We run return depots for grocery chains, where mixed stacks of empty pallets are still sorted by hand.
We need a pallet sorting gantry with one lane in and six lanes out, which recognises each pallet and puts it on a stack of its own kind.

1. Volume: ten systems a year.
2. Pallets: 800 by 1200 mm, wooden ones to EN 13698-1 and plastic ones, nesting types included; 138 to 150 mm high and up to 35 kg each.
3. Stacks: up to 16 pallets, 2.3 m and 600 kg, in and out. A pallet may lie 30 mm aside across the lane and 20 mm along it.
4. Rate: 350 pallets an hour over an even mix, changes of the incoming stack included.
5. Waiting room: three stacks on the lane in, two finished stacks on each lane out.
6. Fork trucks serve all lanes from one aisle and set down or pick up stacks no higher than 450 mm above the floor. They pass close to the head of the lane in and may nudge it with 10 kN.
7. Space: 14 m wide, 8.5 m deep, 5.2 m clear height, on a concrete floor. No single piece longer than 5.5 m, because of the depot doors.
8. Supply: 400 V three-phase at 32 A, and air at 6 bar. If either fails, no pallet or stack may fall.
9. Surroundings: indoors, 5 to 35 °C, with wood dust and splinters.
10. An emergency stop at the open end of every lane. Fence, light curtains and the place for a control cabinet are ours.
11. The maker is a builder of special machines with machining, sheet-metal, welding and coating shops, and suppliers for castings, forgings, mouldings, extrusions, printed parts, electronics and standard drive parts.

**Design reasoning**

## What the depot asks of the machine

350 pallets an hour leaves 10.3 s for each, and changes of stack come out of that too. Three load cases follow:

- **Pallet:** 35 kg, taken as 515 N with a dynamic factor of 1.5.
- **Stack:** 600 kg, or 5.9 kN, at any height up to picking level.
- **Carriage:** about 310 kg with ram, gripper and pallet (an estimate), stopped from full speed.

## Bring the stacks up, or reach down to them

| Option | At the brief's limits | Verdict |
|---|---|---|
| Long ram, stacks stay low | About 2.2 m more stroke puts the raised ram at 6.8 m, under a 5.2 m roof | Loses |
| Robot on a floor track | Lanes and guard take 6.6 m of the 8.5 m depth, which leaves 1.9 m for the track, the robot and its swing, beside stacks that reach 2.7 m | Loses |
| Short ram, one lift in each lane | Every stack top waits at 2760 mm; the ram needs 660 mm | Chosen |
| Vacuum gripper | Slatted and perforated decks leak | Loses |
| Friction clamp alone | Drops the pallet when air fails | Loses |
| Hooks under the deck | Carry by form, with or without air | Chosen |

Lanes lie 1600 mm apart. Each lift column stands at the rear left corner of its platform and also carries the beam, so the aisle side stays free of columns. The price is a carriage that overhangs: the ram runs 870 mm ahead of the beam.

## A lift that holds its load from one corner

The stack's centre lies 690 mm beside and 870 mm ahead of the column, so 1110 mm away at 38°. A column set square would take 5.9 kN × 0.69 m = 4.1 kN m sideways. Turned 35°, it leaves only 66 mm of offset.

The rails sit on the column's flanks. The stack's moment about the rack puts 5.9 × 1.24 / 0.49 / 2 = 7.5 kN on each block, before the platform's own weight. It acts sideways on the rail, so each rail lies between two shoulders. The blocks are rated 38.7 kN.

The arm is a 100 × 180 × 6 tube. At its root the stack bends it with 5.9 kN × 0.69 m = 4.1 kN m, or 28 MPa, and twists it to about 20 MPa.

A rack and pinion lets the brake hold the slide to the column through gears alone, with no belt or chain. The gearmotor rides on the slide. The lift weighs about 250 kg, so 850 kg × 9.81 = 8.3 kN. The drive gives 14.7 N m × 37 × 0.96 / 0.06 m = 8.7 kN at 0.24 m/s. Its 40 N m brake holds 24.7 kN.

Four 40 mm slats carry the stack. They sink into the 56 mm gaps between the bed's rollers and leave the stack there. The platform is 200 mm deep and must stay above the column's 90 mm foot, so its deck stops at 310 mm. That sets the lift beds' rollers at 380 mm on the lane in, and at 400 falling to 340 mm on the lanes out.

## Carriage and ram

| Axis | Needs | Drive gives |
|---|---|---|
| Carriage | 340 kg with its spinning parts × 3.4 m/s² = 1160 N | 7.2 N m × 5 × 0.97 / 0.03 m = 1160 N, 2.5 m/s |
| Ram | 85 kg × 9.81 = 830 N | 4.8 N m × 10 × 0.95 / 0.03 m = 1520 N, 0.94 m/s |
| Each jaw | Hold the deck still; the hooks carry it | 40 mm cylinder, 630 N pulling |

The overhang loads each front carriage block with about 3 kN, against a rating of 47.3 kN. The beam is a closed 250 × 150 × 6 tube, because the overhang twists it.

At full speed the carriage holds ½ × 340 × 2.5² = 1060 J. If the drive still pushes, its peak force adds 3480 N × 0.074 m = 260 J, which makes 1320 J. One damper takes 1130 J, 190 J too little, so each end has two side by side, for 2260 J. Limit switches act 360 mm or more before a damper, and braking at peak force takes 305 mm, which leaves 22 ms to react; a later stop ends in the dampers. With the right dampers fully pressed in, the switch stands 6 mm past the end of its cam, so the controller must hold the trip until it is reset.

Lifts that a carried pallet passes drop by up to 290 mm, so the pallet itself mostly rises only 60 mm. Over a full stack that rests on its rollers, the ram lifts it higher.

## Hooks that find every kind of pallet

Each jaw has two hooks that reach 70 mm under the deck. Tapered corners add 25 mm of capture. The nesting pallet is the tightest: its outer feet leave about 34 mm. Open hooks clear the pallet's ends by 25 mm.

Wedge tips part nested decks at their seam. The gripper floats 20 mm on four springs, and short bush lands let it tilt when one hook lands early. Rubber pads clamp the deck so that it does not slide as the carriage speeds up.

## Lanes that trucks can reach

The outfeeds fall 3°. A 600 kg stack then pushes with 600 × 9.81 × sin 3° = 308 N, so these lanes need no motors beyond the lift bed; two brake rollers hold the speed down. The infeed is level and driven in three sections. It reaches past the outfeeds, so trucks load it from the side, and a 6 mm steel guard stands before its head.

## Pieces for ten systems a year

Seventy lifts a year do not repay dies or moulds, so nearly everything is sawn, laser-cut or folded.

| Family | Material | Process | What it asks of the shape |
|---|---|---|---|
| Columns, beam, platforms, lift arms | S355 tube | Sawn, welded | Straight cuts and mitres |
| Slides, saddle, girders, yoke | S235 plate | Laser, tapped, welded | Flat outlines |
| Rail and rack seats | S235 bar and angle | Welded on, then ground | 0.4 mm of stock |
| Lane frames, guards | S235 sheet, S355 for the outfeed sides | Laser, brake | Outfeed sides in two lengths that fit the brake |
| Trays, troughs | DC01 sheet | Laser, brake | One constant section |
| Hood, panel, camera arms | 5052 sheet | Laser, brake or rolls | Light, far ahead of the beam |
| Ram, spine | 6061 tube | Sawn, tapped | 8 mm walls for threads |
| Ram foot, gripper flange | 6061 plate | Milled | Flat, with bored seats |
| Pinions | C45 | Turned, hobbed, hardened | 30 teeth, keyed |

Rails, racks, gearmotors, servos, rollers, chains, cylinders, dampers, cameras and sensors are bought. The guide blocks have wipers against wood dust.

## Lines to moving parts

Five lines reach the carriage through a gliding energy chain of 110 mm radius, 7.9 times the thickest cable. Its plastic glide bars have one round and one slotted fixing, for growth with warmth. A hanging cable loop of 140 mm radius feeds each lift. Lane boxes in trays behind the beam feed the lifts and conveyors.

## Building and servicing it

Columns are levelled on screws, anchored and grouted. Slides go on from behind and are shimmed. Arms follow, then the lift beds, with the platforms lowered over them. The three beam sections, carriage, ram and gripper come next, and the lanes last. A lift's gearmotor sits on its own plate and comes off from behind, with the lift resting on its buffer.

## Check against the brief

| Need | Verdict |
|---|---|
| 1 Ten a year | Met: no dies or moulds for the made pieces |
| 2 Pallets, 35 kg | Carrying met by form: two hooks alone would each see 258 N × 82 mm / 360 mm³ = 59 MPa of S235's 235; telling the kinds apart with four cameras, and parting nests, to be tested |
| 3 Stacks, 600 kg | Carrying met: a slat with its quarter at mid-span sees 1.48 kN × 1.1 m / 4 / 4.66 cm³ = 87 MPa of S355's 355. Height met: 2.70 m on the rollers, under the 2.76 m picking level. Lifting to be tested, as friction eats into the 4 % of rated force in hand; if it takes more, the gearmotor must grow |
| 3 Pallets out of place | Met for reaching under the deck: about 34 mm across for 30, 25 mm along for 20; centring a nested pallet to be tested |
| 4 350 an hour | To be tested. 4.0 s of travel and 3.9 s of handling make 7.9 s; 16 of these and a 15 s stack change give about 405, before waits for rolling stacks, which must be worked in |
| 5 Waiting room | Met: three 1570 mm sections; 2.64 m for two stacks |
| 6 450 mm | Met: 380 mm in, 400 mm or less out |
| 6 10 kN nudge | Not shown: sheet, sides and nine anchors to be worked out, then tested |
| 7 Space | Met: 12.4 of 14 m with the carriage's sweep, 7.5 of 8.5 m, 4.57 of 5.2 m |
| 7 Longest piece | Met: 4.80 of 5.5 m; the 6.1 m energy chain travels rolled up |
| 8 Supply | To be tested: all motors together total 22.9 kW, above the 22 kVA feed, so the controller runs no more than three lifts at once, which leaves 14.1 kW at the shafts; losses, power factor and starting peaks are still to be added up |
| 8 Nothing falls | Met: the lift's brake holds 24.7 kN for 8.3, the ram's 9 N m × 10 / 0.03 m = 3.0 kN for 0.83; hooks and a valve that keeps its state hold the pallet |
| 9 Surroundings | Slots allow ±15 K about 20 °C; dust to be tested |
| 10 Stops | Places met: seven lane ends, and one on the last column. Height missed: the lane buttons sit 0.28 to 0.40 m up, under ISO 13850's 0.6 m, and need raising on posts before release |

These weak spots remain:

- A lane takes no pallets while its lift delivers a full stack, so a run of one kind can make the carriage wait.
- The camera arms hang lower than the top of a full stack, so the carriage cannot cross a lane while such a stack rolls in or out; the controller must block it.
- Arm and slide are reamed together, as are drive plate and slide, so they are not interchangeable.
- The guard's front sheet may dent between its sides. This stays open: if the sum confirms it, the sheet needs a middle rib.

design.py (build123d, millimetres) builds the pieces and their assembly, and ends with product, the parts list, where each made piece names the folder of its shop programs. Its other words: bodies: what moves as one, the first standing still; joins: how the copies of a body hold; joints: a tree, each at 0 in the pose drawn; stops: copies that meet at the end of a range; couples: gears, screws, belts and cables; springs: their two ends; cables: drawn only; order: each copy with the way it comes from, and how far; show: about six seconds of the product at work; stands: false if it is held, hung or bolted down; mounted: what a wall, door or bench holds; carries: the load of its use; yearly: how many are made in a year; spec: the ratings, loads, sizes and flows of such a product; drives: what moves each axis; tools: tool points with their payload; tolerances: datums, sizes and fits that matter, by piece. Part 1 of 5:

FILE: design.py
"""Pallet sorting gantry: one infeed, six gravity outfeeds, seven rack lifts and a picking carriage."""

import math
from collections import defaultdict, namedtuple
from itertools import pairwise

from build123d import *


SIDES = (-1, 1)
LOW, HIGH = (Align.CENTER, Align.CENTER, Align.MIN), (Align.CENTER, Align.CENTER, Align.MAX)
CLEAR = {3: 3.2, 4: 4.5, 5: 5.5, 6: 6.6, 8: 9, 10: 11, 12: 13.5, 16: 17.5, 20: 22}  # ISO 273
PITCH = {3: 0.5, 4: 0.7, 5: 0.8, 6: 1, 8: 1.25, 10: 1.5, 12: 1.75, 16: 2}  # ISO 261
EDGE_BREAK = 0.3  # brushed onto the cut edges of covers, guards, trays and lane frames, which hands and cables meet
Tube = namedtuple("Tube", "w h wall r")
Guide = namedtuple("Guide", "w h waist screw head sink top gap block_w body flange length steel along across thread deep")
Gearing = namedtuple("Gearing", "module side bore hub length key keyway hole_y screw grip")


def row(count, pitch, middle=0):
    """Evenly spaced places about a middle."""
    return [middle + (k - (count - 1) / 2) * pitch for k in range(count)]


def grid(xs, ys):
    return [(x, y) for x in xs for y in ys]


def shifted(points, x, y):
    return [(x + u, y + v) for u, v in points]


def both_halves(half):
    """An outline from the corners of its right half."""
    return [*half, *[(-x, y) for x, y in half[::-1]]]


def ring(count, d, first=45):
    """Places on a bolt circle."""
    turns = [math.radians(first + k * 360 / count) for k in range(count)]
    return [(d / 2 * math.cos(a), d / 2 * math.sin(a)) for a in turns]


# Lanes, numbered from the left
LANE_PITCH = 1600
LANES = (1, 2, 3, 4, 5, 6, 7)
INFEED = 4
LANE_X = dict(enumerate(row(7, LANE_PITCH), 1))
PICK_Y = -870  # middle of the platforms, and the ram's axis
DECK_Z = {1: 2145, 2: 1945, 3: 1945, 4: 390, 5: 1945, 6: 1945, 7: 2580}
DECK_LOWEST, DECK_HIGHEST = 310, 2710
PICK_LEVEL = 2760  # each lift keeps the top of its stack here, in the beam of its stack eye

# Pallets, from the bottom of each stack
PALLET_W, PALLET_L = 800, 1200
WOOD, GREY, PURPLE, NESTING = "Wooden pallet", "Grey pallet", "Purple pallet", "Nesting pallet"
PALLET_H = {WOOD: 144, GREY: 140, PURPLE: 150, NESTING: 138}
NESTING_DECK, NESTING_EDGE = 32, 4  # the broken edges of nested decks leave a seam
STACKS = {
    1: [WOOD] + [NESTING] * 8,
    2: [WOOD] + [GREY] * 4,
    3: [GREY] * 5,
    4: [WOOD, GREY, PURPLE, WOOD, GREY] + [WOOD] * 4 + [GREY, PURPLE, GREY, GREY, WOOD, GREY, WOOD],
    5: [WOOD] * 5,
    6: [PURPLE] * 5,
    7: [],
}

# Profile rails (ISO 12090) and racks with their pinions (DIN 867, keys DIN 6885)
GUIDE_30 = Guide(28, 26, 20.5, 8, 14, 12, 42, 6, 90, 58, 16, 97.4, 70, 52, 72, 10, 16)
GUIDE_30_LONG = GUIDE_30._replace(length=120.4, steel=93)
GUIDE_20 = Guide(20, 17.5, 14.6, 5, 9.5, 8.5, 30, 4.6, 44, 44, 8, 77.5, 50.5, 36, 32, 5, 7.5)
GUIDE_15 = Guide(15, 15, 11, 4, 7.5, 5.3, 28, 4.3, 34, 34, 7, 61.4, 39.4, 26, 26, 4, 5)
LONG_RAIL_PITCH = 160  # a screw in every second hole holds a rail down on its seat; the capped holes between are left off
LIFT_SHIM_T, RAM_SHIM_T = 2, 1  # nominal; each shim is chosen to the gap that welding leaves at its block or cheek
LIFT_GEARING = Gearing(module=4, side=40, bore=40, hub=70, length=63, key=(56, 12, 8), keyway=23.3, hole_y=14, screw=8, grip=29)
SERVO_GEARING = Gearing(module=2, side=24, bore=32, hub=50, length=58, key=(50, 10, 8), keyway=19.3, hole_y=8, screw=6, grip=17)
PINION_TEETH, PRESSURE_ANGLE, BACKLASH = 30, 20, 0.06  # backlash in modules
KEY_SEAT, END_WASHER_D, END_WASHER_T = 5, 50, 4
SHEAR_PIN_D, SHEAR_PIN_L = 16, 26  # ISO 2338; their holes are reamed through both parts once these are set
SWITCH_NOSE, SWITCH_TAIL, SWITCH_GAP = 23, 30, 2  # M12 inductive switches that sense 4

# Columns; x and y turn with the column, whose front looks at the load
COLUMN_X, COLUMN_TURN, END_COLUMN_X = -690, 35, 5910
COLUMN = Tube(200, 200, 6, 12)
COLUMN_TOP = 3326
FOOT, FOOT_FRONT, FOOT_BACK = Tube(160, 70, 8, 16), -670, 420
PAD_W, PAD_L, PAD_T, PAD_R = 290, 130, 10, 15
PAD_YS = (FOOT_FRONT + PAD_L / 2, FOOT_BACK - PAD_L / 2)
ANCHOR_XS = row(2, 226)
GROUT_T, JACK_H, JACKS = 10, 40, grid(ANCHOR_XS, [41])  # four screws level and plumb a column, then its pads are grouted
PAD_TOP = GROUT_T + PAD_T
FOOT_TOP = PAD_TOP + FOOT.h
BASE_W, BASE_T = 230, 15
COLUMN_Z = FOOT_TOP + BASE_T
CAP_W, CAP_L, CAP_T, CAP_VENT = 400, 290, 12, 150
CAP_XS, CAP_YS, CAP_SLOT = row(2, 340), row(2, 160), 28
SEAT_STOCK = 0.4  # the seats of rails and racks are too long for the mill: they are welded in a jig, straightened and ground
STRIP_W, STRIP_T = 50, 12 - SEAT_STOCK
SEAT_W, SHOULDER_W, SHOULDER_H = GUIDE_30.w + 0.06, 8 - SEAT_STOCK, 4  # shoulders set a rail straight and take its side load
STRIP_FACE = COLUMN.w / 2 + STRIP_T
LIFT_RAIL_L, LIFT_RAIL_Z, LIFT_RACK_TEETH = 3000, 1650, 238
LIFT_STRIP_L = LIFT_RAIL_L + 20
LIFT_RAIL_HOLES = LIFT_RACK_HOLES = row(19, LONG_RAIL_PITCH)
LIFT_BUFFER, RAM_BUFFER, STACK_BUFFER, LANDING_BUFFER = 50, 50, 50, 80  # rubber, as high as wide
BUFFER_STUD, TAPPED, ROTOR_SHAFT = 20, 16, 25  # on bought units: stud length, depth of threads, motor shaft
LUG_W, LUG_NOSE, LUG_L, LUG_T = COLUMN.w - 2 * COLUMN.r, 70, 105, 20  # stops the lift at the motor's peak force
DUCT, DUCT_TOP = Tube(30, 40, 2, 4), 3190  # keeps the cables clear of the slide
DUCT_AT, DUCT_L = ((COLUMN.w + DUCT.w) / 2, -68), 2950
FLOOR_LEADS = ((0, 9), (-6, -1), (6, -1), (-3, -10), (0, -1), (7, -10))  # their places in the duct
CABLE_HANGER, CABLE_HANGER_AT, LIFT_LOOP_R = (50, 8), (360, 60, 3245), 140  # the lift's cable hangs beside its cover and bends at ten diameters
EYE_LUG, STACK_EYE_AT = (56, 8), (60, -160)  # on the column's front; the eye looks level at the stack's nearest corner blocks
BASE_BOX, BASE_BOX_AT = (110, 140, 300), (45, 550)  # behind the last column
BASE_BOX_SCREWS = grid([BASE_BOX_AT[0]], row(2, 380, BASE_BOX_AT[1]))
BASE_BOX_TOP = BASE_BOX_AT[1] + BASE_BOX[2] / 2
STOP_BUTTON_AT, STOP_BUTTON_SCREWS, STOP_BUTTON_LEAD = (50, 1300), ((-20, -27), (20, 27)), (0, -25, 13.5)
BUTTON_PLATE_W, LOADING_BUTTON_AT = 80, (390, -38)  # a stop button at the open end of every lane

# Lift slide, in the column's directions; z counts from the platform's underside
SLIDE_H, SLIDE_T = 700, 12
SLIDE_IN = STRIP_FACE + GUIDE_30.top + LIFT_SHIM_T
SLIDE_OUT = SLIDE_IN + SLIDE_T
SLIDE_FRONT, SLIDE_TOE, SLIDE_BACK = -55, -100, 165
SLIDE_BACK_W, SLIDE_BACK_Z = 348, 30
SLIDE_REAR = SLIDE_BACK + SLIDE_T
LIFT_BUFFER_Y = SLIDE_BACK + SLIDE_T / 2
LIFT_BLOCK_ZS = (100, 590)
LIFT_PINION_X, LIFT_PINION_Z = 40, 150
LIFT_RACK_X = LIFT_PINION_X - LIFT_GEARING.module * (PINION_TEETH / 2 - 1) - LIFT_GEARING.side
GEARMOTOR_PILOT, GEARMOTOR_SCREWS, GEARMOTOR_AXIS = 130, ring(4, 165), 98  # flange FT165, IEC 60072
DRIVE_PLATE, DRIVE_PLATE_T, DRIVE_OPENING = (-128, 128, -100, 125), 10, 144  # the gearmotor is set to the mesh, and changed, from behind
DRIVE_PLATE_SCREWS, DRIVE_PLATE_PINS = grid(row(2, 208), row(2, 130)), grid(row(2, 208), [100])
LIFT_SWITCH_AT = (LIFT_RACK_X + 26, 660)  # loses the rack 25 before the top buffer
SLIDE_WINDOW = (-100, 90, 310, 590)  # cooling air for the motor
CHEEK_T, CHEEK_FRONT, CHEEK_BACK, CHEEK_SLOT_Y, CHEEK_SLOT_H = 12, -173, 153, -50, 76
CHEEK_IN, CHEEK_YS, CHEEK_ZS, CHEEK_SHIM_H, CHEEK_PIN_STEP = SLIDE_OUT + LIFT_SHIM_T, (-75, 128), (25, 175), 50, 37
CHEEK_SCREWS = grid(CHEEK_YS, CHEEK_ZS)
CHEEK_PINS = ((CHEEK_YS[1] - CHEEK_PIN_STEP, CHEEK_ZS[0]), (CHEEK_YS[0] + CHEEK_PIN_STEP, CHEEK_ZS[1]))  # carry the platform's moment by form
CROSS_TUBE, CROSS_TUBE_Y = Tube(50, 200, 5, 10), -140
ARM, ARM_END, ARM_CAP_T = Tube(100, 180, 6, 12), -980, 4
ARM_SCREWS = grid((-330, *row(2, 60, PICK_Y)), (45, 155))
SLEEVE_D, SLEEVE_WALL, SLEEVE_L, SLEEVE_HOLE = 21.3, 3.6, ARM.w + 3, 21.5  # pipe to EN 10220, welded into both walls of the arm
PLATFORM_W, PLATFORM_L, PLATFORM = 1220, 1400, Tube(60, 200, 3, 6)
PLATFORM_SIDE = PLATFORM._replace(wall=6, r=9)  # bears the screws' pull
STOP_POST, STOP_POST_XS, STACK_BUFFER_Z = (40, 40, 160), row(2, 700), 130  # behind the infeed's stack, at its corner blocks
ARM_X = -COLUMN_X - PLATFORM_W / 2 - ARM.w / 2  # from the column
BOSS_D, BOSS_PLAY, BOSS_L, BOSS_THREAD = 24, 0.1, PLATFORM.w + 4, 24
SLAT, FREE_SIDE = Tube(40, 40, 3, 6), Tube(PLATFORM.w, 50, 4, 8)
SLAT_L = PLATFORM_W - 2 * PLATFORM.w

# Lift cover and shelf, square to the lanes, from the column
COVER_LEFT, COVER_RIGHT, COVER_FRONT, COVER_BACK = -250, 182, 70, 700
COVER_LOW, COVER_TOP, SKIN_T = 36, 690, 2
SHELF_Z, SHELF_T, SHELF_RIM, SHELF_RIM_FRONT = 38, 3, 36, 365
SHELF_TOP = SHELF_Z + SHELF_T
COVER_SCREWS = grid((390, 660), [SHELF_Z + 24])
LIFT_LOOP_AT = Vector(CABLE_HANGER_AT).rotate(Axis.Z, COLUMN_TURN)
COVER_GLAND_AT = (round(LIFT_LOOP_AT.Y + 2 * LIFT_LOOP_R), 600)
INVERTER, INVERTER_AT, INVERTER_SCREWS = (160, 110, 240), (60, 600), grid(row(2, 120), [0])
BRAKE_MODULE, BRAKE_MODULE_AT, BRAKE_MODULE_SCREWS = (110, 80, 55), (-130, 560), grid(row(2, 80), [0])
SHELF_VENTS, VENT_W = grid(row(6, 24, INVERTER_AT[0]), [450]), 8
BOARD_W, BOARD_L, BOARD_T, STANDOFF_H, STANDOFF_D = 110, 80, 1.6, 8, 4.2
CLINCH_D = 6.4  # hole for a self-clinching nut M5
BOARD_SCREWS = grid(row(2, BOARD_W - 10), row(2, BOARD_L - 10))
BOARD_PLUGS = {"supply": (-34, -30), "control": (22, -30), "outputs": (-27, 30), "inputs": (18, 30)}

# Beam
BEAM, BEAM_Z = Tube(250, 150, 6, 12), 3358
BEAM_TOP = BEAM_Z + BEAM.h
BEAM_MID, BEAM_L, BEAM_GAP = 175, 12150, 1
BEAM_ENDS = (BEAM_MID - BEAM_L / 2, LANE_X[3] + COLUMN_X, LANE_X[6] + COLUMN_X, BEAM_MID + BEAM_L / 2)
SECTIONS = {name: (a + BEAM_GAP / 2, b - BEAM_GAP / 2) for name, (a, b) in zip(("Left", "Middle", "Right"), pairwise(BEAM_ENDS))}
COLUMN_XS = [x + COLUMN_X for x in LANE_X.values()] + [END_COLUMN_X]
BEAM_PAD_W, BEAM_PAD_L, BEAM_PAD_T = 60, 210, BEAM_Z - COLUMN_TOP - CAP_T
BEAM_RAIL_L, BEAM_RAIL_YS = 3860, row(2, 170)
BEAM_RAIL_XS, BEAM_RAIL_HOLES = row(3, BEAM_RAIL_L, BEAM_MID), row(24, LONG_RAIL_PITCH, 20)  # no hole falls on a joint of the beam
BEAM_STRIP_ENDS = row(2, 3 * BEAM_RAIL_L + 50, BEAM_MID)
LEDGE_W, LEDGE_H, LEDGE_T, LEDGE_TOP = 40, 75, 8 - SEAT_STOCK, 3482 - SEAT_STOCK
BEAM_RACK_TEETH, BEAM_RACK_HOLES = 1728, row(44, 250)  # six butted lengths drawn as one, with a screw in every second hole
BEAM_RACK_X, BEAM_RACK_Y = 520, -143  # the middle of the rack's back
HOUSING_XS, HOUSING_R, HOUSING_RISE, HOUSING_END_T = row(2, 11890, BEAM_MID), 100, 36, 6
STOP_BLOCK, STOP_Z = (60, 300, 110), 70
DAMPER_D, DAMPER_PITCH, DAMPER_HOLE, DAMPER_NUT = 45, 1.5, 46, (58, 10)
DAMPER_YS = row(2, 70)  # two at each end take the loaded carriage's 1320 J at full speed, with its drive still pushing
DAMPER_BODY, DAMPER_STROKE, DAMPER_REACH = (-90, 55), 74, 156  # from the stop block's face
TRAY_L, SHORT_TRAY_L, TRAY_W, TRAY_Z = 1100, 270, 115, 3285
TRAY_END, TRAY_WALL, TRAY_LIP, TRAY_OPEN = -40, 106, 72, 170
TRAY_XS = [LANE_X[1] + COLUMN_X + TRAY_END + k * LANE_PITCH for k in range(8)]
TRAY_SCREW_Z, TRAY_SLOT, TRAY_SLOT_H, TRAY_SLOT_PITCH = 95, 40, 16, 100
TRAY_SCREWS = {length: (25 - length, -TRAY_OPEN - 25) for length in (TRAY_L, SHORT_TRAY_L)}
TRAY_LENGTHS = [SHORT_TRAY_L] + [TRAY_L] * 7
LANE_BOX, LANE_BOX_AT, LANE_BOX_SCREWS = (100, 84, 102), (-95, 66), grid(row(2, 70), [0])
SOCKET_X = LANE_BOX[0] / 2 + 12
LANE_SOCKETS = {  # keyed round sockets: diameter, y, z; the numbered ones take the leads to the floor
    "trunk in": (26, 0, 16), "trunk out": (26, 0, 86), "lift": (26, -24, 38), "stack eye": (15, 28, 62),
    0: (20, 6, 16), 1: (15, 30, 14), 2: (15, 30, 36), 3: (20, 6, 42), 4: (15, -14, 12), 5: (15, -30, 12),
}
TROUGH_L, TROUGH_W, TROUGH_WALL, TROUGH_Z = 1918, 110, 80, 3370
TROUGH_XS, TROUGH_SCREWS = row(6, TROUGH_L + 2, 90), grid(row(3, 800), [55])
TROUGH_BRACKET = (20, 130, 50)  # holds the trough behind the carriage and the end housings
TROUGH_Y = BEAM.w / 2 + TROUGH_BRACKET[1]
LINK_W, LINK_H, LINK_SIDE, CHAIN_END_L, CHAIN_END_X = 93, 35, 12, 40, -80  # energy chain; its end brackets lie ahead of the clamps
GLIDE_BAR, GLIDE_YS, GLIDE_SCREW_XS = (1900, 15, LINK_H), row(2, 84, TROUGH_W / 2), row(2, 1100)  # carry its upper run past the fixed end
GLIDE_SLOT = 16  # takes a bar's second screw, with room for 1.3 of scatter and for the plastic's 3.3 of growth at 15 K, each way

# The five lines that feed the carriage, with their clamps and glands
FEEDS = {"travel": (14, -25), "ram": (12, -9), "signal": (10, 5), "data": (8, 17), "air": (8, 28)}  # diameter, place across the clamp
RISER_Y, FEED_Y = 180, TROUGH_Y + TROUGH_W / 2  # up the last column, and along the beam
LOOP_X, LOOP_R, SAG_R = -2990, 110, 1000  # the bend, 7.9 diameters of the thickest line, stays in the trough over the whole travel
CLAMP, CLAMP_SCREWS = (20, 94, 24), grid([0], row(2, 82))
TROUGH_CLAMP_AT, SADDLE_CLAMP_AT, FLOOR_CLAMP_AT = (870, TROUGH_W / 2), (-70, FEED_Y), (22.5, -1110)
CLAMPED_TROUGH = 2
CLAMP_LUG, CLAMP_LUG_X, CLAMP_LUG_ZS = (60, 132, 8), 48, (1500, 3150)
GLAND_D, GLAND_PITCH, TWIN_XS = 25, 1.5, row(2, 9)

# Carriage; z counts from the top of its saddle
SADDLE_T = 12
CARRIAGE_Z = BEAM_TOP + STRIP_T + GUIDE_30.top + SADDLE_T
SADDLE_LEFT, SADDLE_RIGHT, SADDLE_FRONT, SADDLE_BACK = -350, 572, -290, 244
SADDLE_BLOCKS = grid((-250, -125, 125, 250), BEAM_RAIL_YS)  # 3 kN on each front block: 25,000 km
SADDLE_SWITCHES = grid(row(2, 400), [25])
TRAVEL_LIMIT = LANE_X[7] + 50  # the cams trip here, 360 or more before a damper; the carriage brakes in 305
LIMIT_CAM = (560, 12, CARRIAGE_Z - SWITCH_NOSE - SWITCH_GAP - BEAM_TOP)
STRIKER, RIB_T, RIB_YS = (20, 110, 48), 6, (0, -262)  # the ribs share the load among the blocks and take the girders' side force
SADDLE_WINDOW, TOW_ARM = (-200, 200, -235, -150), (-190, -50, 0, FEED_Y + TROUGH_W / 2)
TRAVEL_PINION_AT = (478, BEAM_RACK_Y - SERVO_GEARING.side - SERVO_GEARING.module * (PINION_TEETH / 2 - 1))
END_ROOM = STOP_BLOCK[0] / 2 + DAMPER_REACH + STRIKER[0]
TRAVEL = (HOUSING_XS[0] + END_ROOM - SADDLE_LEFT, HOUSING_XS[1] - END_ROOM - SADDLE_RIGHT)
GEARBOX_FACE, GEARBOX_END, GEARBOX_PILOT, GEARBOX_SCREWS = 91, 235, 70, ring(4, 100)  # from the pinion's face
SERVO_W, SERVO_PILOT, SERVO_FLANGE, SERVO_SHAFT, SERVO_SCREWS = 130, 110, 12, 22, ring(4, 145)
TRAVEL_SERVO_L, RAM_SERVO_L = 250, 200
HUB_SCREW_AT, SERVO_SOCKET = (17, 6, 213), 22
GIRDER_X, GIRDER_T, GIRDER_TOP, GIRDER_ENDS, GIRDER_CROWN = 310, 5, 425, 300, (100, -760)
GIRDER_HOLES = ((0, 210, 260), (-300, 255, 200), (-570, 260, 200), (-880, 235, 200), (-1130, 235, 200), (-1380, 220, 150))  # y, z, diameter
BRACE_T, BRACE_BACK, BRACE_VENTS, BRACE_VENT_D = 3, -140, grid(row(2, 290), (-600, -400)), 160  # holds the girders square as the carriage speeds up
HOOD_W, HOOD_LOW, HOOD_TOP, HOOD_R, HOOD_BACK = 760, 75, 525, 40, 252
HOOD_VENTS = grid(row(2, 300), row(5, 24, 400))
HOOD_HATCH = (-80, 80, PICK_Y - 65, PICK_Y + 135)
MOTOR_COVER = (HOOD_W / 2 + 4, SADDLE_RIGHT + SKIN_T, SADDLE_FRONT - SKIN_T, -65)  # left, right, front, back
MOTOR_COVER_LOW, MOTOR_COVER_TOP = -122, 638
MOTOR_COVER_SCREWS = grid(row(2, 130, TRAVEL_PINION_AT[0]), [-SADDLE_T / 2])
PANEL_T, PANEL_Y = 3, -1647  # the panel's back
YOKE_W, YOKE_TOP, YOKE_LOW, WINDOW_POST = 630, -105, -378, 22
BULKHEAD_T, BULKHEAD_W = 6, 660
YOKE_SCREWS, PANEL_SCREWS = grid(row(2, 520), (-145, -335)), grid(row(2, 560), (135, 455))
FLOOR_FRONT, FLOOR_BACK, FLOOR_TOP = -1625, -350, HOOD_LOW + SKIN_T
TIE_BAR, TIE_BAR_L = 20, HOOD_W - 2 * SKIN_T
GIRDER_LOW = FLOOR_TOP + TIE_BAR
TIE_BARS = ((-1470, FLOOR_TOP), (-400, FLOOR_TOP), (BEAM_RAIL_YS[1], GIRDER_TOP))
FLOOR_SCREW_XS = row(2, 520)
FLOOR_SCREWS = grid(FLOOR_SCREW_XS, [y for y, z in TIE_BARS if z == FLOOR_TOP])
RAM_HATCH = (-120, 120, -1095, -690)
CARRIAGE_BOARD_AT, LAMP_AT = (-170, -1280), (180, -930)
NETWORK, NETWORK_AT, NETWORK_SCREWS = (100, 60, 35), (0, -1380), grid(row(2, 70), [0])
LAMP, LAMP_SCREWS = (40, 900, 20), grid([0], row(4, 240))
LAMP_HOLE = 5.8  # ISO 273 coarse, as the outer screws lie 720 apart
CAMERA, CAMERA_SCREWS = (100, 45, 35), grid(row(2, 40), [0])
TOP_CAMERAS = grid(row(2, 520), [PICK_Y])  # each sees the strip of deck that the gripper hides from the other
TOP_CAMERA_SCREWS = [(x + v, y + u) for x, y in TOP_CAMERAS for u, v in CAMERA_SCREWS]
SPLAY, SPLAY_W, SPLAY_DEPTH, SPLAY_X, SPLAY_LOW = 38, 170, 45, 872, -980
SPLAY_SCREWS, YOKE_EAR = ((110, 38), (300, 38), (300, 132)), ((220, 152), (330, 152), (330, 18), (25, 18))  # along and across the arm
SPLAY_FLANGES = {0: (60, 895), SPLAY_W: (225, 880)}
ARM_CAMERA_AT = (812, SPLAY_LOW + 30)
CAMERA_TURN, CAMERA_BRACKET_T, CAMERA_BEND_X, CAMERA_LEG, CAMERA_SEAT = 45, 4, 738, 115, 62  # aimed at the pallet's near corner, to see its end and its side

# Ram; y counts from its axis, z as on the carriage
RAM, RAM_LOW, RAM_TOP, RAM_CAP_T = Tube(100, 100, 8, 2), -328, 938, 3
RAM_RANGE, RAM_BRAKING = (-600, 60), 45  # a limit switch trips so far before each buffer
RAM_RAIL_L, RAM_RAIL_Z, RAM_RAIL_HOLES = 1140, 360, row(9, 120, -30)  # a screw in every second hole; the capped holes between are left off
RAM_RACK_TEETH, RAM_RACK_X, RAM_RACK_Z, RAM_RACK_HOLES = 124, 26, 545, row(6, 125)
RAM_PINION_AT = (RAM_RACK_X + SERVO_GEARING.side + SERVO_GEARING.module * (PINION_TEETH / 2 - 1), 290)
RAM_BLOCK_ZS = (-75, 160)
RAM_PLATE_T, RAM_PLATE_WINDOWS = 10, ((-270, -130, 160, 360), (170, 270, 160, 360))  # the cables pass the windows
RAM_PLATE_Y = RAM.h / 2 + 1 + GEARBOX_FACE - RAM_PLATE_T
RAM_PLATE_LOW = GIRDER_LOW + 10
RAM_CHEEK_X = RAM.w / 2 + GUIDE_20.top + RAM_SHIM_T
FINGER = (50, RAM_PLATE_Y + RAM_PLATE_T - SWITCH_NOSE - SWITCH_GAP - RAM.h / 2, 80)  # meets a buffer, and is the cam of a limit switch
FINGER_X, FINGER_ZS, FINGER_SCREWS = -15, (880, -255), grid(row(2, 32), row(2, 56))
FINGER_ENDS = [z + end + s * FINGER[2] / 2 for z, end, s in zip(FINGER_ZS, RAM_RANGE, SIDES)]
RAM_SWITCHES = [(FINGER_X, z - s * RAM_BRAKING) for z, s in zip(FINGER_ENDS, SIDES)]
RAM_LUG_W, RAM_LUG_L, RAM_LUG_T, RAM_BUFFER_Y = 54, 74, 20, 85
RAM_CABLE_ZS = (430, -260)

# Gripper; z counts from the underside of its spine
RAM_FOOT, GRIPPER_FLANGE_T, FLANGE_R, FLANGE_BORE = (160, 200, 16), 20, 20, 63
FLOAT, FLOAT_STUDS, STUD_D, STUD_L = 20, grid(row(2, 120), row(2, 160)), 16, 60  # shoulder screws ISO 7379
BUSH_D, BUSH_SEAT_L, BUSH_PRESS, BUSH_COLLAR_D, BUSH_COLLAR_T = 20, 15, 0.05, 30, 3
BUSH_BORE = STUD_D + 0.3  # still free on four tapped-in studs once the bush is pressed in
BUSH_LAND, BUSH_RELIEF = 5, 17.5  # a short land lets the gripper tilt 2 degrees when one hook lands on a deck
SPRING_D, SPRING_WIRE, SPRING_COILS, SPRING_FREE = 27, 2.5, 4.5, 46
SPRING_L = STUD_L - RAM_FOOT[2] - BUSH_COLLAR_T
BUSH_NOSE_L = SPRING_L - FLOAT
FLANGE_SCREWS, DOWEL_AT, DOWEL_D = ring(6, 100, 90), (0, 75), 6  # ISO 9409-1-100-6-M8
SPINE, SPINE_L = Tube(120, 50, 8, 2), 1410
GRIPPER_Z = CARRIAGE_Z + RAM_LOW - STUD_L - GRIPPER_FLANGE_T - SPINE.h
LANDING_YS = row(2, 260)
FLOAT_SWITCH_AT, FLOAT_BRACKET_W, FLOAT_BRACKET_YS = (30, 85), 26, (126, 142)  # each switch loses the ram's foot when its end of the gripper rises
JAW_STROKE, JAW_T, JAW_W, JAW_LOW = 100, 4, 540, -135
JAW_ROOT, JAW_OUT = 550, PALLET_L / 2 + JAW_STROKE + 7
HOOK_L, HOOK_W, HOOK_GAP, HOOK_GAP_H = 82, 480, 210, 50  # two hooks that enter the fork openings
HOOK_LEAD = (25, 70)  # finds a pallet that lies 55 aside
HOOK_LAND, HOOK_BEVEL = 0.5, 15  # over a nest the ram stops with the hooks level with the first seam, and their wedge tips part the decks
JAW_PAD, JAW_PAD_Z = (130, 8, 40), -104  # rubber; clamps the deck 5 before the end of the stroke
JAW_RAIL_L, JAW_RAIL_Y, JAW_RAIL_XS, JAW_RAIL_HOLES = 180, 610, row(2, 80), row(3, 60)
JAW_BLOCK_Y = JAW_RAIL_Y + JAW_STROKE / 2
PALLET_EYE_AT = (-503, SPINE.h / 2)  # on the spine's side; looks down on the pallet's end board
ROD_Z, ROD_LUG_Y, ROD_LUG_T = -46, 558, 8
CYLINDER_W, CYLINDER_L, CYLINDER_CAP, CYLINDER_COLLAR, ROD_OUT = 54, 205, 33, 35, 30  # ISO 15552, bore 40
CYLINDER_SCREWS = grid(row(2, 38), row(2, 38))
CYLINDER_Y = ROD_LUG_Y - JAW_STROKE - ROD_OUT
BRACKET_SCREWS = grid(row(2, 70), [CYLINDER_Y + 30])
VALVE_Y, VALVE_SCREWS, VALVE_PORTS = -270, grid([-13], row(2, 22)), row(2, 22.5)
CYLINDER_PORTS, PORT_X = (-CYLINDER_CAP / 2, CYLINDER_CAP / 2 - CYLINDER_L), 40  # G1/4
DISTRIBUTOR, DISTRIBUTOR_Y, DISTRIBUTOR_TOP, DISTRIBUTOR_SCREWS = (30, 160, 22), -470, 30, grid([0], row(2, 146))
DISTRIBUTOR_SOCKETS = dict(zip(("eye", "front jaw", "rear jaw", "front float", "rear float", "ram", "rear coil", "front coil"), row(8, 17)))
EYE_PLUG, EYE_LENS_Z = (-28, 28, 20), 36

# Conveyors; z counts from the rollers' axes
ROLLER_D, AXLE_D, AXLE_FLAT, AXLE_OUT = 89, 20, 14, 6
LAGGING_D, LAGGING_T = ROLLER_D + 1, 4  # drum motors and brake rollers are rubber-lagged and stand 0.5 proud, so that they grip
EYE_LEVEL = ROLLER_D / 2 + 12  # the lanes' eyes look at the runners, under the fork openings
LANE_W, FRAME_T, FRAME_R, FRAME_TOP, FRAME_FLANGE = 912, 4, 8, 20, 70
FRAME_DEPTH, BED_DEPTH, NOTCH_W, NOTCH_DEPTH = 85, 130, 56, 88
SLOPE, OUTFEED_TOP, INFEED_TOP = 3, 400, 380
BED_PITCH, OUTFEED_PITCH = 145, 165
BED_ROLLERS, BED_L, DRUM_ROLLER = row(9, BED_PITCH), 1230, 1
SLAT_YS = [k * BED_PITCH for k in (-3.5, -0.5, 0.5, 3.5)]
BED_MEMBERS, BED_POST_X = {"front": -2.5 * BED_PITCH, "rear": 4 * BED_PITCH}, 250
OUTFEED_ROLLERS, OUTFEED_L, OUTFEED_Y, BRAKE_ROLLERS = row(16, OUTFEED_PITCH), 16 * OUTFEED_PITCH, -2035, (5, 12)
OUTFEED_MEMBERS = {"front": -970, "rear": 1130}
OUTFEED_TIES = row(2, 4 * OUTFEED_PITCH)  # keep the open frames from twisting between the legs
MEMBER, POST, FOOT_H = Tube(60, 30, 3, 6), Tube(40, 40, 3, 6), 45
LEG_X = LANE_W / 2 + FRAME_T + POST.w / 2
LEG_CAP_W, LEG_CAP_T, LEG_RISE = 48, 8, 14
FULL_EYE_TURN = -20  # the rear eye of an outfeed looks at the last block of the second stack
BED_EYE_AT, EYE_STAND_W = (492, EYE_LEVEL + EYE_PLUG[1]), 46  # sees the incoming stack 26 before its stop
GUSSET_HALF = ((40, -FRAME_DEPTH - MEMBER.h), (100, -45), (100, -12))
END_STOP_AT, END_STOP_D, END_STOP_L, EAR_R, EAR_T, EAR_BEND = (-1396, 10), 114.3, 720, 76, 8, 10
CHAIN_PITCH, CHAIN_ROLLER, SPROCKET_TEETH, SPROCKET_D, SPROCKET_T = 15.875, 10.16, 14, 77, 9  # 10B-1, ISO 606
SPROCKET_R = CHAIN_PITCH / 2 / math.sin(math.pi / SPROCKET_TEETH)
CHAIN_XS = (102, 124)
ROLLER_LINKS, DRIVE_LINKS = 11, 13  # pitches between the axes
INFEED_PITCH, DRIVE_Z = ROLLER_LINKS * CHAIN_PITCH, -DRIVE_LINKS * CHAIN_PITCH
INFEED_ROLLERS, INFEED_L = row(9, INFEED_PITCH), 1570
INFEED_YS = row(3, 9 * INFEED_PITCH, -3958)
INFEED_MEMBERS, INFEED_POST_X = row(2, 7 * INFEED_PITCH), 410
INFEED_DRUMS = (2, 6)  # drum motors drive the two full-width sections
MOTOR_BOX, MOTOR_BOX_AT, MOTOR_BOX_SCREWS = (160, 90, 60), (-250, -165), grid(row(2, 100), [0])  # under the left track
MOTOR_SOCKETS, MOTOR_SOCKET_TOP = row(6, 24), MOTOR_BOX[2] + 12
TRACK_X = 84  # inner edge of the split tracks
CHAIN_GUARD_X, CHAIN_GUARD_TOP, CHAIN_GUARD_LOW = 162, 60, -45  # the guards stand in the pallet's fork openings and centre its middle runner
GUARD_POST, GUARD_POSTS = 16, grid([145], INFEED_MEMBERS)
NOSE_L, NOSE_TIP, NOSE_T = 150, 16, 10
DRIVE_Y = INFEED_ROLLERS[-1]
HANGER_W, HANGER_T, GEARMOTOR_HANGER_X, BEARING_X = 110, 10, 60, 220
BEARING_SCREWS, CONVEYOR_GEAR_SCREWS = grid(row(2, 70), row(2, 70)), ring(4, 85)  # UCF205
SHAFT_D, SHAFT_ENDS, SHAFT_KEY_XS, SHAFT_KEY, SHAFT_KEY_SEAT = 25, (2, 260), (35, CHAIN_XS[1] - 12), (25, 8, 7), 4  # keys DIN 6885
SHAFT_PLAY, SET_SCREW_Z, INSERT_SCREW_Z = 0.02, -17, 31.4
END_PLATE_T, END_PLATE_TOP, END_EYE_Z = 6, 62, 51

# Infeed guard; y counts from its wall
GUARD_Y, GUARD_W, GUARD_T, GUARD_R = -6690, 970, 6, 8
GUARD_LINE = ((-117, GUARD_T), (0, GUARD_T), (0, 310), (33, 452), (205, 532))
GUARD_HOLES = grid(row(5, 213), [-77])
GUARD_SIDE_X, GUARD_FOOT_X = GUARD_W / 2 - 8, 556
GUARD_SIDE_HOLES = grid([526], (32, 180))

LEVEL_BED = Pos(0, PICK_Y, INFEED_TOP - ROLLER_D / 2)
SLOPED_BED = Pos(0, PICK_Y + BED_ROLLERS[-1], OUTFEED_TOP - ROLLER_D / 2) * Rot(SLOPE, 0, 0) * Pos(0, -BED_ROLLERS[-1], 0)
OUTFEED_BED = SLOPED_BED * Pos(0, OUTFEED_Y, 0)


# ---------------------------------------------------------------- shared features


def point(place, *xyz):
    """Where a point of a placed frame lies."""
    return (place * Pos(*xyz)).position


def pierce(points, d):
    """Round holes in the sketch at hand."""
    with Locations(*points):
        Circle(d / 2, mode=Mode.SUBTRACT)


def panel(x0, x1, y0, y1, r=0, mode=Mode.ADD):
    """A rectangle between limits, in the sketch at hand."""
    with Locations(((x0 + x1) / 2, (y0 + y1) / 2)):
        if r:
            RectangleRounded(abs(x1 - x0), abs(y1 - y0), r, mode=mode)
        else:
            Rectangle(abs(x1 - x0), abs(y1 - y0), mode=mode)


def block(x0, x1, y0, y1, z0, z1, mode=Mode.ADD):
    """A box between limits, in the part at hand."""
    with Locations(((x0 + x1) / 2, (y0 + y1) / 2, (z0 + z1) / 2)):
        Box(abs(x1 - x0), abs(y1 - y0), abs(z1 - z0), mode=mode)


def barrel(d, z0, z1, plane=Plane.XY, points=((0, 0),), mode=Mode.ADD):
    """Cylinders along a plane's normal, in the part at hand."""
    with Locations(*[plane.location * Pos(x, y, (z0 + z1) / 2) for x, y in points]):
        Cylinder(d / 2, abs(z1 - z0), mode=mode)


def bore(d, z0, z1, plane=Plane.XY, points=((0, 0),)):
    barrel(d, z0, z1, plane, points, Mode.SUBTRACT)


def turned(*profile):
    """The solid that a half section of (radius, z) corners sweeps about z."""
    with BuildPart() as solid:
        with BuildSketch(Plane.XZ):
            Polygon(*profile, align=None)
        revolve(axis=Axis.Z)
    return solid.part


def drilled_depth(d, thread):
    return thread + 3 * PITCH[d]


def blind_thread(d, depth, mouth, outward):
    """A tapped blind hole with its core hole and drill point, in the part at hand."""
    core, end = (d - PITCH[d]) / 2, drilled_depth(d, depth)
    hole = turned((0, 0), (0, -end - 0.6 * core), (core, -end), (core, -depth), (d / 2, -depth), (d / 2, 0))
    with Locations(Plane(mouth, z_dir=outward)):
        add(hole, mode=Mode.SUBTRACT)


def tube_section(tube):
    with BuildSketch() as section:
        RectangleRounded(tube.w, tube.h, tube.r)
        panel(*row(2, tube.w - 2 * tube.wall), *row(2, tube.h - 2 * tube.wall), max(tube.r - tube.wall, 0), Mode.SUBTRACT)
    return section.sketch


def folded_section(corners, t, r):
    """Sheet of thickness t that lies left of a line of corners, bent with the inside radius r."""
    line = [Vector(c) for c in corners]
    ways = [(b - a).normalized() for a, b in pairwise(line)]
    normals = [Vector(-w.Y, w.X) for w in ways]
    mitres = [normals[0], *((a + b) / (1 + a.dot(b)) for a, b in pairwise(normals)), normals[-1]]
    back = [p + m * t for p, m in zip(line, mitres)]
    with BuildSketch() as section:
        Polygon(*line, *back[::-1], align=None)
        for k, (a, b) in enumerate(pairwise(ways), 1):
            inner, outer = (back[k], line[k]) if a.cross(b).Z > 0 else (line[k], back[k])
            fillet(section.vertices().sort_by_distance(inner)[0], r)
            fillet(section.vertices().sort_by_distance(outer)[0], r + t)
    return section.sketch


def break_edges(sheet, t, size):
    """Chamfers the outline and the openings on both faces of the sheet at hand; round holes stay as they are cut."""
    if not size:
        return
    normals = defaultdict(list)
    for face in sheet.faces():
        for edge in face.edges():
            if not edge.is_closed and round(edge.length, 2) != t:
                normals[edge].append(face.normal_at(edge @ 0.5))
    chamfer([edge for edge, (a, b) in normals.items() if a.get_angle(b) > 45], size)


def block_screws(guide, upright=False):
    pitches = (guide.across, guide.along) if upright else (guide.along, guide.across)
    return grid(*(row(2, p) for p in pitches))


# ---------------------------------------------------------------- made pieces: columns


def make_floor_pad():
    with BuildPart() as pad:
        with BuildSketch():
            RectangleRounded(PAD_W, PAD_L, PAD_R)
            pierce(grid(ANCHOR_XS, [0]), CLEAR[20])
            pierce(JACKS, 16)
        extrude(amount=PAD_T)
    return pad.part


def make_foot():
    with BuildPart() as foot:
        extrude(Plane.XZ.offset(-FOOT_BACK) * tube_section(FOOT), FOOT_BACK - FOOT_FRONT)
        bore(10, 0, FOOT.h, points=[(0, LIFT_BUFFER_Y)])
    return foot.part


def make_base_plate():
    with BuildPart() as plate:
        with BuildSketch():
            RectangleRounded(BASE_W, BASE_W, 20)
        extrude(amount=BASE_T)
    return plate.part


def make_lift_column():
    with BuildPart() as column:
        extrude(tube_section(COLUMN), COLUMN_TOP - COLUMN_Z)
    return column.part


def make_end_column():
    face = COLUMN.w / 2
    with BuildPart() as column:
        add(make_lift_column())
        bore(6, -face, COLUMN.wall - face, Plane.XZ, shifted(BASE_BOX_SCREWS, 0, -COLUMN_Z))
        bore(4, face - COLUMN.wall, face, Plane.YZ, shifted(STOP_BUTTON_SCREWS, STOP_BUTTON_AT[0], STOP_BUTTON_AT[1] - COLUMN_Z))
    return column.part


def make_column_cap():
    with BuildPart() as cap:
        with BuildSketch():
            RectangleRounded(CAP_W, CAP_L, 30)
            with Locations(*grid(CAP_XS, CAP_YS)):
                SlotOverall(CAP_SLOT, CLEAR[16], mode=Mode.SUBTRACT)
            pierce([(0, 0)], CAP_VENT)
        extrude(amount=CAP_T)
    return cap.part


def rail_strip(length, holes):
    """Along x; the rail's ground seat is z = 0."""
    with BuildPart() as strip:
        block(*row(2, length), *row(2, STRIP_W), -STRIP_T, SEAT_STOCK)
        block(*row(2, length), *row(2, SEAT_W), 0, SEAT_STOCK, Mode.SUBTRACT)
        bore(8, -STRIP_T, 0, points=holes)
    return strip.part


def rail_shoulder(length):
    """Lies on a strip, with its ground side toward the rail."""
    with BuildPart() as shoulder:
        block(*row(2, length), -SEAT_W / 2 - SHOULDER_W, -SEAT_W / 2, SEAT_STOCK, SEAT_STOCK + SHOULDER_H)
    return shoulder.part


def make_column_strip():
    return rail_strip(LIFT_STRIP_L, grid(LIFT_RAIL_HOLES, [0]))


def make_column_shoulder():
    return rail_shoulder(LIFT_RAIL_L)


def make_rack_strip():
    with BuildPart() as strip:
        Box(LIFT_STRIP_L, LIFT_GEARING.side, STRIP_T, align=HIGH)
        bore(8, -STRIP_T, 0, points=grid(LIFT_RACK_HOLES, [0]))
    return strip.part


def make_buffer_lug():
    with BuildPart() as lug:
        with BuildSketch() as outline:
            Polygon(*both_halves(((LUG_W / 2, 0), (LUG_W / 2, LUG_T), (LUG_NOSE / 2, LUG_L))), align=None)
            fillet(outline.vertices().group_by(Axis.Y)[-1], 25)
            pierce([(0, LIFT_BUFFER_Y - COLUMN.h / 2)], 10)
        extrude(amount=LUG_T)
    return lug.part


def make_long_duct():
    with BuildPart() as duct:
        extrude(tube_section(DUCT), -DUCT_L)
    return duct.part


def column_lug(w, t, reach, d):
    """A flat lug along x whose hole lies so far from the column's axis."""
    with BuildPart() as lug:
        with BuildSketch() as outline:
            panel(COLUMN.w / 2 - reach, w / 2, *row(2, w))
            fillet(outline.vertices().group_by(Axis.X)[-1], 10)
            pierce([(0, 0)], d)
        extrude(amount=t)
    return lug.part


def make_cable_hanger():
    return column_lug(*CABLE_HANGER, CABLE_HANGER_AT[0], GLAND_D)


def make_eye_lug():
    return column_lug(*EYE_LUG, -STACK_EYE_AT[1], 6)


def make_clamp_lug():
    w, length, t = CLAMP_LUG
    root = COLUMN.h / 2 - RISER_Y
    with BuildPart() as lug:
        with BuildSketch() as outline:
            panel(*row(2, w), root, root + length)
            fillet(outline.vertices().group_by(Axis.Y)[-1], 5)
            pierce(CLAMP_SCREWS, 5)
        extrude(amount=-t)
    return lug.part


# ---------------------------------------------------------------- made pieces: lifts


def shim(guide, t):
    with BuildPart() as part:
        with BuildSketch():
            RectangleRounded(guide.steel + 6, guide.block_w + 6, 4)
            pierce(block_screws(guide), CLEAR[guide.thread])
        extrude(amount=t)
    return part.part


def make_lift_shim():
    return shim(GUIDE_30, LIFT_SHIM_T)


def make_ram_shim():
    return shim(GUIDE_20, RAM_SHIM_T)


def make_cheek_shim():
    """Lies under a cheek's lower screws; turned half round, under its upper ones."""
    with BuildPart() as part:
        with BuildSketch(Plane.YZ):
            panel(SLIDE_TOE, CHEEK_BACK, 0, CHEEK_SHIM_H, 4)
            pierce(grid(CHEEK_YS, CHEEK_ZS[:1]), CLEAR[12])
            pierce(CHEEK_PINS[:1], CLEAR[SHEAR_PIN_D])
        extrude(amount=LIFT_SHIM_T / 2, both=True)
    return part.part


def make_slide_side():
    with BuildPart() as side:
        with BuildSketch(Plane.YZ):
            Polygon((SLIDE_TOE, 0), (SLIDE_BACK, 0), (SLIDE_BACK, SLIDE_H), (SLIDE_FRONT, SLIDE_H),
                    (SLIDE_FRONT, PLATFORM.h + SLIDE_FRONT - SLIDE_TOE), (SLIDE_TOE, PLATFORM.h), align=None)
            for z in LIFT_BLOCK_ZS:
                pierce(shifted(block_screws(GUIDE_30, upright=True), 0, z), CLEAR[10])
            pierce(CHEEK_SCREWS, 12)
            pierce(CHEEK_PINS, SHEAR_PIN_D)
        extrude(amount=SLIDE_T / 2, both=True)
    return side.part


def make_slide_back():
    with BuildPart() as back:
        with BuildSketch(Plane.XZ):
            panel(*row(2, SLIDE_BACK_W), SLIDE_BACK_Z, SLIDE_H, 4)
            panel(*SLIDE_WINDOW, 30, Mode.SUBTRACT)
            panel(*row(2, DRIVE_OPENING, LIFT_PINION_X), *row(2, DRIVE_OPENING, LIFT_PINION_Z), 12, Mode.SUBTRACT)  # passes the pinion and the flange's screws
            pierce(shifted(DRIVE_PLATE_SCREWS, LIFT_PINION_X, LIFT_PINION_Z), 10)
            pierce(shifted(DRIVE_PLATE_PINS, LIFT_PINION_X, LIFT_PINION_Z), SHEAR_PIN_D)
            pierce([LIFT_SWITCH_AT], 12)
        extrude(amount=-SLIDE_T)
    return back.part


def make_drive_plate():
    with BuildPart() as plate:
        with BuildSketch(Plane.XZ):
            panel(*DRIVE_PLATE, 12)
            pierce([(0, 0)], GEARMOTOR_PILOT + 0.3)
            pierce(GEARMOTOR_SCREWS + DRIVE_PLATE_SCREWS, CLEAR[10])
            pierce(DRIVE_PLATE_PINS, SHEAR_PIN_D)
        extrude(amount=DRIVE_PLATE_T)
    return plate.part


def clear_slide(gap):
    """Cuts the room of the turned slide from the part at hand."""
    with Locations(Rot(0, 0, COLUMN_TURN)):
        block(-SLIDE_BACK_W, CHEEK_IN + CHEEK_T + 18, 0, SLIDE_REAR + gap, 0, SLIDE_H, Mode.SUBTRACT)


def make_drive_shelf(edge_break=EDGE_BREAK):
    left, right, rim = COVER_LEFT + SKIN_T, COVER_RIGHT - SKIN_T, SHELF_Z + SHELF_RIM
    front = COVER_FRONT + 40
    with BuildPart() as shelf:
        section = folded_section([(left, rim), (left, SHELF_Z), (right, SHELF_Z), (right, rim)], SHELF_T, SHELF_T)
        extrude(Plane.XZ.offset(-front) * section, front - COVER_BACK + 3 * SKIN_T)
        for x in (left, right):
            block(x - 12, x + 12, 0, SHELF_RIM_FRONT, 0, rim, Mode.SUBTRACT)
        clear_slide(0)
        bore(CLINCH_D, left, right, Plane.YZ, COVER_SCREWS)
        bore(CLEAR[6], SHELF_Z, SHELF_TOP, points=shifted(INVERTER_SCREWS, *INVERTER_AT))
        bore(CLEAR[5], SHELF_Z, SHELF_TOP, points=shifted(BRAKE_MODULE_SCREWS, *BRAKE_MODULE_AT))
        with BuildSketch(Plane.XY.offset(SHELF_Z)):
            with Locations(*SHELF_VENTS):
                SlotOverall(120, VENT_W, rotation=90)
        extrude(amount=SHELF_T, mode=Mode.SUBTRACT)
        break_edges(shelf, SHELF_T, edge_break)
    return shelf.part


def make_lift_cover_wall(edge_break=EDGE_BREAK):
    """Left and rear wall."""
    with BuildPart() as wall:
        section = folded_section([(COVER_RIGHT - SKIN_T, COVER_BACK), (COVER_LEFT, COVER_BACK), (COVER_LEFT, COVER_FRONT)], SKIN_T, SKIN_T)
        extrude(Plane.XY.offset(COVER_LOW) * section, COVER_TOP - SKIN_T - COVER_LOW)
        chamfer(wall.edges().filter_by(Axis.Y).group_by(Axis.X)[-1].sort_by(Axis.Z)[-1], 2 * SKIN_T)
        bore(CLEAR[5], COVER_LEFT, 0, Plane.YZ, COVER_SCREWS)
        break_edges(wall, SKIN_T, edge_break)
    return wall.part


def make_lift_cover_top(edge_break=EDGE_BREAK):
    """Top and right wall."""
    with BuildPart() as top:
        section = folded_section([(COVER_RIGHT, COVER_LOW), (COVER_RIGHT, COVER_TOP), (COVER_LEFT, COVER_TOP)], SKIN_T, SKIN_T)
        extrude(Plane.XZ.offset(-COVER_BACK) * section, COVER_BACK - COVER_FRONT)
        block(0, COVER_RIGHT, 0, COVER_FRONT + 32, 0, COVER_TOP, Mode.SUBTRACT)
        clear_slide(3)
        bore(CLEAR[5], 0, COVER_RIGHT, Plane.YZ, COVER_SCREWS)
        bore(GLAND_D + 0.5, 0, COVER_RIGHT, Plane.YZ, [COVER_GLAND_AT])
        break_edges(top, SKIN_T, edge_break)
    return top.part

def make_arm_cheek():
    with BuildPart() as cheek:
        with BuildSketch(Plane.YZ):
            panel(CHEEK_FRONT, CHEEK_BACK, 0, PLATFORM.h, 4)
            panel(CHEEK_SLOT_Y, 2 * CHEEK_BACK, *row(2, CHEEK_SLOT_H, LIFT_BLOCK_ZS[0]), 10, Mode.SUBTRACT)  # slides past the block's screws
            pierce(CHEEK_SCREWS, CLEAR[12])
            pierce(CHEEK_PINS, SHEAR_PIN_D)
            pierce([(CROSS_TUBE_Y, PLATFORM.h / 2)], 10)  # vents the cross tube
        extrude(amount=CHEEK_T / 2, both=True)
    return cheek.part


def make_arm_cross_tube():
    with BuildPart() as tube:
        extrude(Plane.YZ * tube_section(CROSS_TUBE), CHEEK_IN, both=True)
    return tube.part


def arm_root():
    """Where the arm's axis meets the front of the cross tube."""
    turn = math.radians(COLUMN_TURN)
    return (CROSS_TUBE_Y - CROSS_TUBE.w / 2 + ARM_X * math.sin(turn)) / math.cos(turn)


def make_lift_arm():
    screws = shifted(ARM_SCREWS, 0, -PLATFORM.h / 2)
    with BuildPart() as arm:
        extrude(Plane.XZ * tube_section(ARM), -ARM_END)
        split(bisect_by=Plane(Pos(0, arm_root(), 0) * Rot(0, 0, COLUMN_TURN) * Plane.XZ.location))
        bore(SLEEVE_HOLE, -ARM.w, ARM.w, Plane.YZ, screws)
    return arm.part


def make_arm_sleeve():
    with BuildPart() as sleeve:
        barrel(SLEEVE_D, 0, SLEEVE_L)
        bore(SLEEVE_D - 2 * SLEEVE_WALL, 0, SLEEVE_L)
    return sleeve.part


def tube_cap(tube):
    with BuildPart() as cap:
        with BuildSketch(Plane.XZ):
            RectangleRounded(tube.w - tube.wall, tube.h - tube.wall, tube.r - tube.wall / 2)
        extrude(amount=ARM_CAP_T)
    return cap.part


def make_arm_cap():
    return tube_cap(ARM)


def make_platform_cap():
    return tube_cap(PLATFORM)


def mitred_member(tube, length, ends):
    """A platform member along y, mitred at these ends; its outer face looks toward -x."""
    with BuildPart() as member:
        extrude(Plane.XZ * tube_section(tube), length, both=True)
        for s in SIDES:
            mitre, square = Plane((0, s * (length - PLATFORM.w) / 2, 0), z_dir=(-1, -s, 0)), Plane((0, s * (length / 2 - ARM_CAP_T), 0), z_dir=(0, -s, 0))
            split(bisect_by=mitre if s in ends else square)
    return member.part


def make_platform_end():
    return mitred_member(PLATFORM, PLATFORM_W, [-1])


def make_platform_free_side():
    with BuildPart() as side:
        extrude(Plane.XZ * tube_section(FREE_SIDE), PLATFORM_L / 2 - PLATFORM.w, both=True)
    return side.part


def make_platform_arm_side():
    with BuildPart() as side:
        add(mitred_member(PLATFORM_SIDE, PLATFORM_L, SIDES))
        bore(BOSS_D, -PLATFORM.w, PLATFORM.w, Plane.YZ, shifted(ARM_SCREWS, -PICK_Y, -PLATFORM.h / 2))
    return side.part


def make_platform_boss():
    with BuildPart() as boss:
        Cylinder((BOSS_D - BOSS_PLAY) / 2, BOSS_L, align=HIGH)
        chamfer(boss.edges().sort_by(Axis.Z)[-1], 1)
        blind_thread(12, BOSS_THREAD, (0, 0, 0), (0, 0, 1))
    return boss.part


def make_platform_slat():
    with BuildPart() as slat:
        extrude(Plane.YZ * tube_section(SLAT), SLAT_L / 2, both=True)
    return slat.part


def make_stop_post():
    with BuildPart() as part:
        Box(*STOP_POST, align=LOW)
        bore(10, *row(2, STOP_POST[1]), Plane.XZ, [(0, STACK_BUFFER_Z)])
    return part.part


def pinion_face(gearing):
    return gearing.side - 2


def pinion(gearing):
    """An involute spur pinion with a hub; a tooth and the keyway lie on +x."""
    m, angle = gearing.module, math.radians(PRESSURE_ANGLE)
    pitch_r = m * PINION_TEETH / 2
    base_r, root_r, tip_r = pitch_r * math.cos(angle), pitch_r - 1.25 * m, pitch_r + m

    def half_tooth(r):
        roll = math.acos(min(base_r / r, 1))
        return math.degrees((math.pi / 2 - BACKLASH) / PINION_TEETH + math.tan(angle) - angle - math.tan(roll) + roll)

    def polar(r, turn):
        return Vector(r, 0).rotate(Axis.Z, turn)

    radii = [base_r + (tip_r - base_r) * (k / 5) ** 1.5 for k in range(6)]
    step = 360 / PINION_TEETH
    with BuildPart() as wheel:
        with BuildSketch():
            with BuildLine():
                for turn in (k * step for k in range(PINION_TEETH)):
                    for s in SIDES:
                        Line(polar(root_r, turn + s * half_tooth(root_r)), polar(base_r, turn + s * half_tooth(base_r)))
                        Spline(*[polar(r, turn + s * half_tooth(r)) for r in radii])
                    CenterArc((0, 0), tip_r, turn - half_tooth(tip_r), 2 * half_tooth(tip_r))
                    CenterArc((0, 0), root_r, turn + half_tooth(root_r), step - 2 * half_tooth(root_r))
            make_face()
        extrude(amount=pinion_face(gearing))
        barrel(gearing.hub, 0, gearing.length)
        fillet(wheel.edges().group_by(Axis.Z)[2].sort_by(SortBy.LENGTH)[-1], 0.8)
        bore(gearing.bore, 0, gearing.length)
        chamfer(wheel.edges().group_by(Axis.Z)[-1], 1)
        block(0, gearing.keyway, *row(2, gearing.key[1]), 0, gearing.length, Mode.SUBTRACT)
    return wheel.part


def make_lift_pinion():
    return pinion(LIFT_GEARING)


def make_servo_pinion():
    return pinion(SERVO_GEARING)


def make_end_washer():
    with BuildPart() as washer:
        barrel(END_WASHER_D, -END_WASHER_T, 0)
        bore(CLEAR[10], -END_WASHER_T, 0)
    return washer.part


# ---------------------------------------------------------------- made pieces: beam


def middle_of(span):
    return sum(span) / 2


def within(span, points):
    """Those points that lie on a span of the beam, counted from its middle."""
    return [(x - middle_of(span), y) for x, y in points if span[0] < x < span[1]]


def beam_section(name):
    span, middle = SECTIONS[name], BEAM_Z + BEAM.h / 2
    trays = [(x + u, TRAY_Z + TRAY_SCREW_Z - middle) for x, length in zip(TRAY_XS, TRAY_LENGTHS) for u in TRAY_SCREWS[length]]
    with BuildPart() as beam:
        extrude(Plane.YZ * tube_section(BEAM), (span[1] - span[0]) / 2, both=True)
        bore(6, -BEAM.w, 0, Plane.XZ, within(span, trays))
    return beam.part


def strip_span(name):
    return max(SECTIONS[name][0], BEAM_STRIP_ENDS[0]), min(SECTIONS[name][1], BEAM_STRIP_ENDS[1])


def beam_strip(name):
    span = strip_span(name)
    return rail_strip(span[1] - span[0], within(span, [(x + u, 0) for x in BEAM_RAIL_XS for u in BEAM_RAIL_HOLES]))


def beam_shoulder(name):
    start, end = strip_span(name)
    return rail_shoulder(end - start)


def rack_ledge(name):
    span, y = SECTIONS[name], BEAM_RACK_Y - SERVO_GEARING.hole_y + BEAM.w / 2
    with BuildPart() as ledge:
        with BuildSketch(Plane.YZ):
            panel(-LEDGE_W, 0, -LEDGE_T, 0)
            panel(-LEDGE_T - SEAT_STOCK, 0, SEAT_STOCK - LEDGE_H, 0)
        extrude(amount=(span[1] - span[0]) / 2, both=True)
        bore(6, -LEDGE_T, 0, points=within(span, [(BEAM_RACK_X + u, y) for u in BEAM_RACK_HOLES]))
    return ledge.part


def make_left_beam():
    return beam_section("Left")


def make_middle_beam():
    return beam_section("Middle")


def make_right_beam():
    return beam_section("Right")


def make_left_strip():
    return beam_strip("Left")


def make_middle_strip():
    return beam_strip("Middle")


def make_right_strip():
    return beam_strip("Right")


def make_left_shoulder():
    return beam_shoulder("Left")


def make_middle_shoulder():
    return beam_shoulder("Middle")


def make_right_shoulder():
    return beam_shoulder("Right")


def make_left_ledge():
    return rack_ledge("Left")


def make_middle_ledge():
    return rack_ledge("Middle")


def make_right_ledge():
    return rack_ledge("Right")


def make_beam_pad():
    with BuildPart() as pad:
        Box(BEAM_PAD_W, BEAM_PAD_L, BEAM_PAD_T, align=HIGH)
        bore(16, -BEAM_PAD_T, 0, points=grid([0], CAP_YS))
    return pad.part


def make_stop_block():
    w, length, _ = STOP_BLOCK
    with BuildPart() as stop:
        Box(*STOP_BLOCK, align=LOW)
        bore(DAMPER_HOLE, -w, w, Plane.YZ, grid(DAMPER_YS, [STOP_Z]))
        for s in SIDES:
            blind_thread(16, 28, (0, s * length / 2, STOP_Z), (0, s, 0))
    return stop.part


def make_limit_cam():
    length, t, h = LIMIT_CAM
    with BuildPart() as cam:
        with BuildSketch(Plane.XZ) as outline:
            panel(*row(2, length), 0, h)
            fillet(outline.vertices().group_by(Axis.Y)[-1], 3)
        extrude(amount=t / 2, both=True)
    return cam.part


def make_housing_end():
    r = HOUSING_R - SKIN_T
    with BuildPart() as end:
        with BuildSketch(Plane.XZ):
            with BuildLine():
                Polyline((-r, HOUSING_RISE), (-r, 0), (r, 0), (r, HOUSING_RISE))
                CenterArc((0, HOUSING_RISE), r, 0, 180)
            make_face()
            pierce([(0, STOP_Z)], CLEAR[16])
        extrude(amount=HOUSING_END_T / 2, both=True)
    return end.part
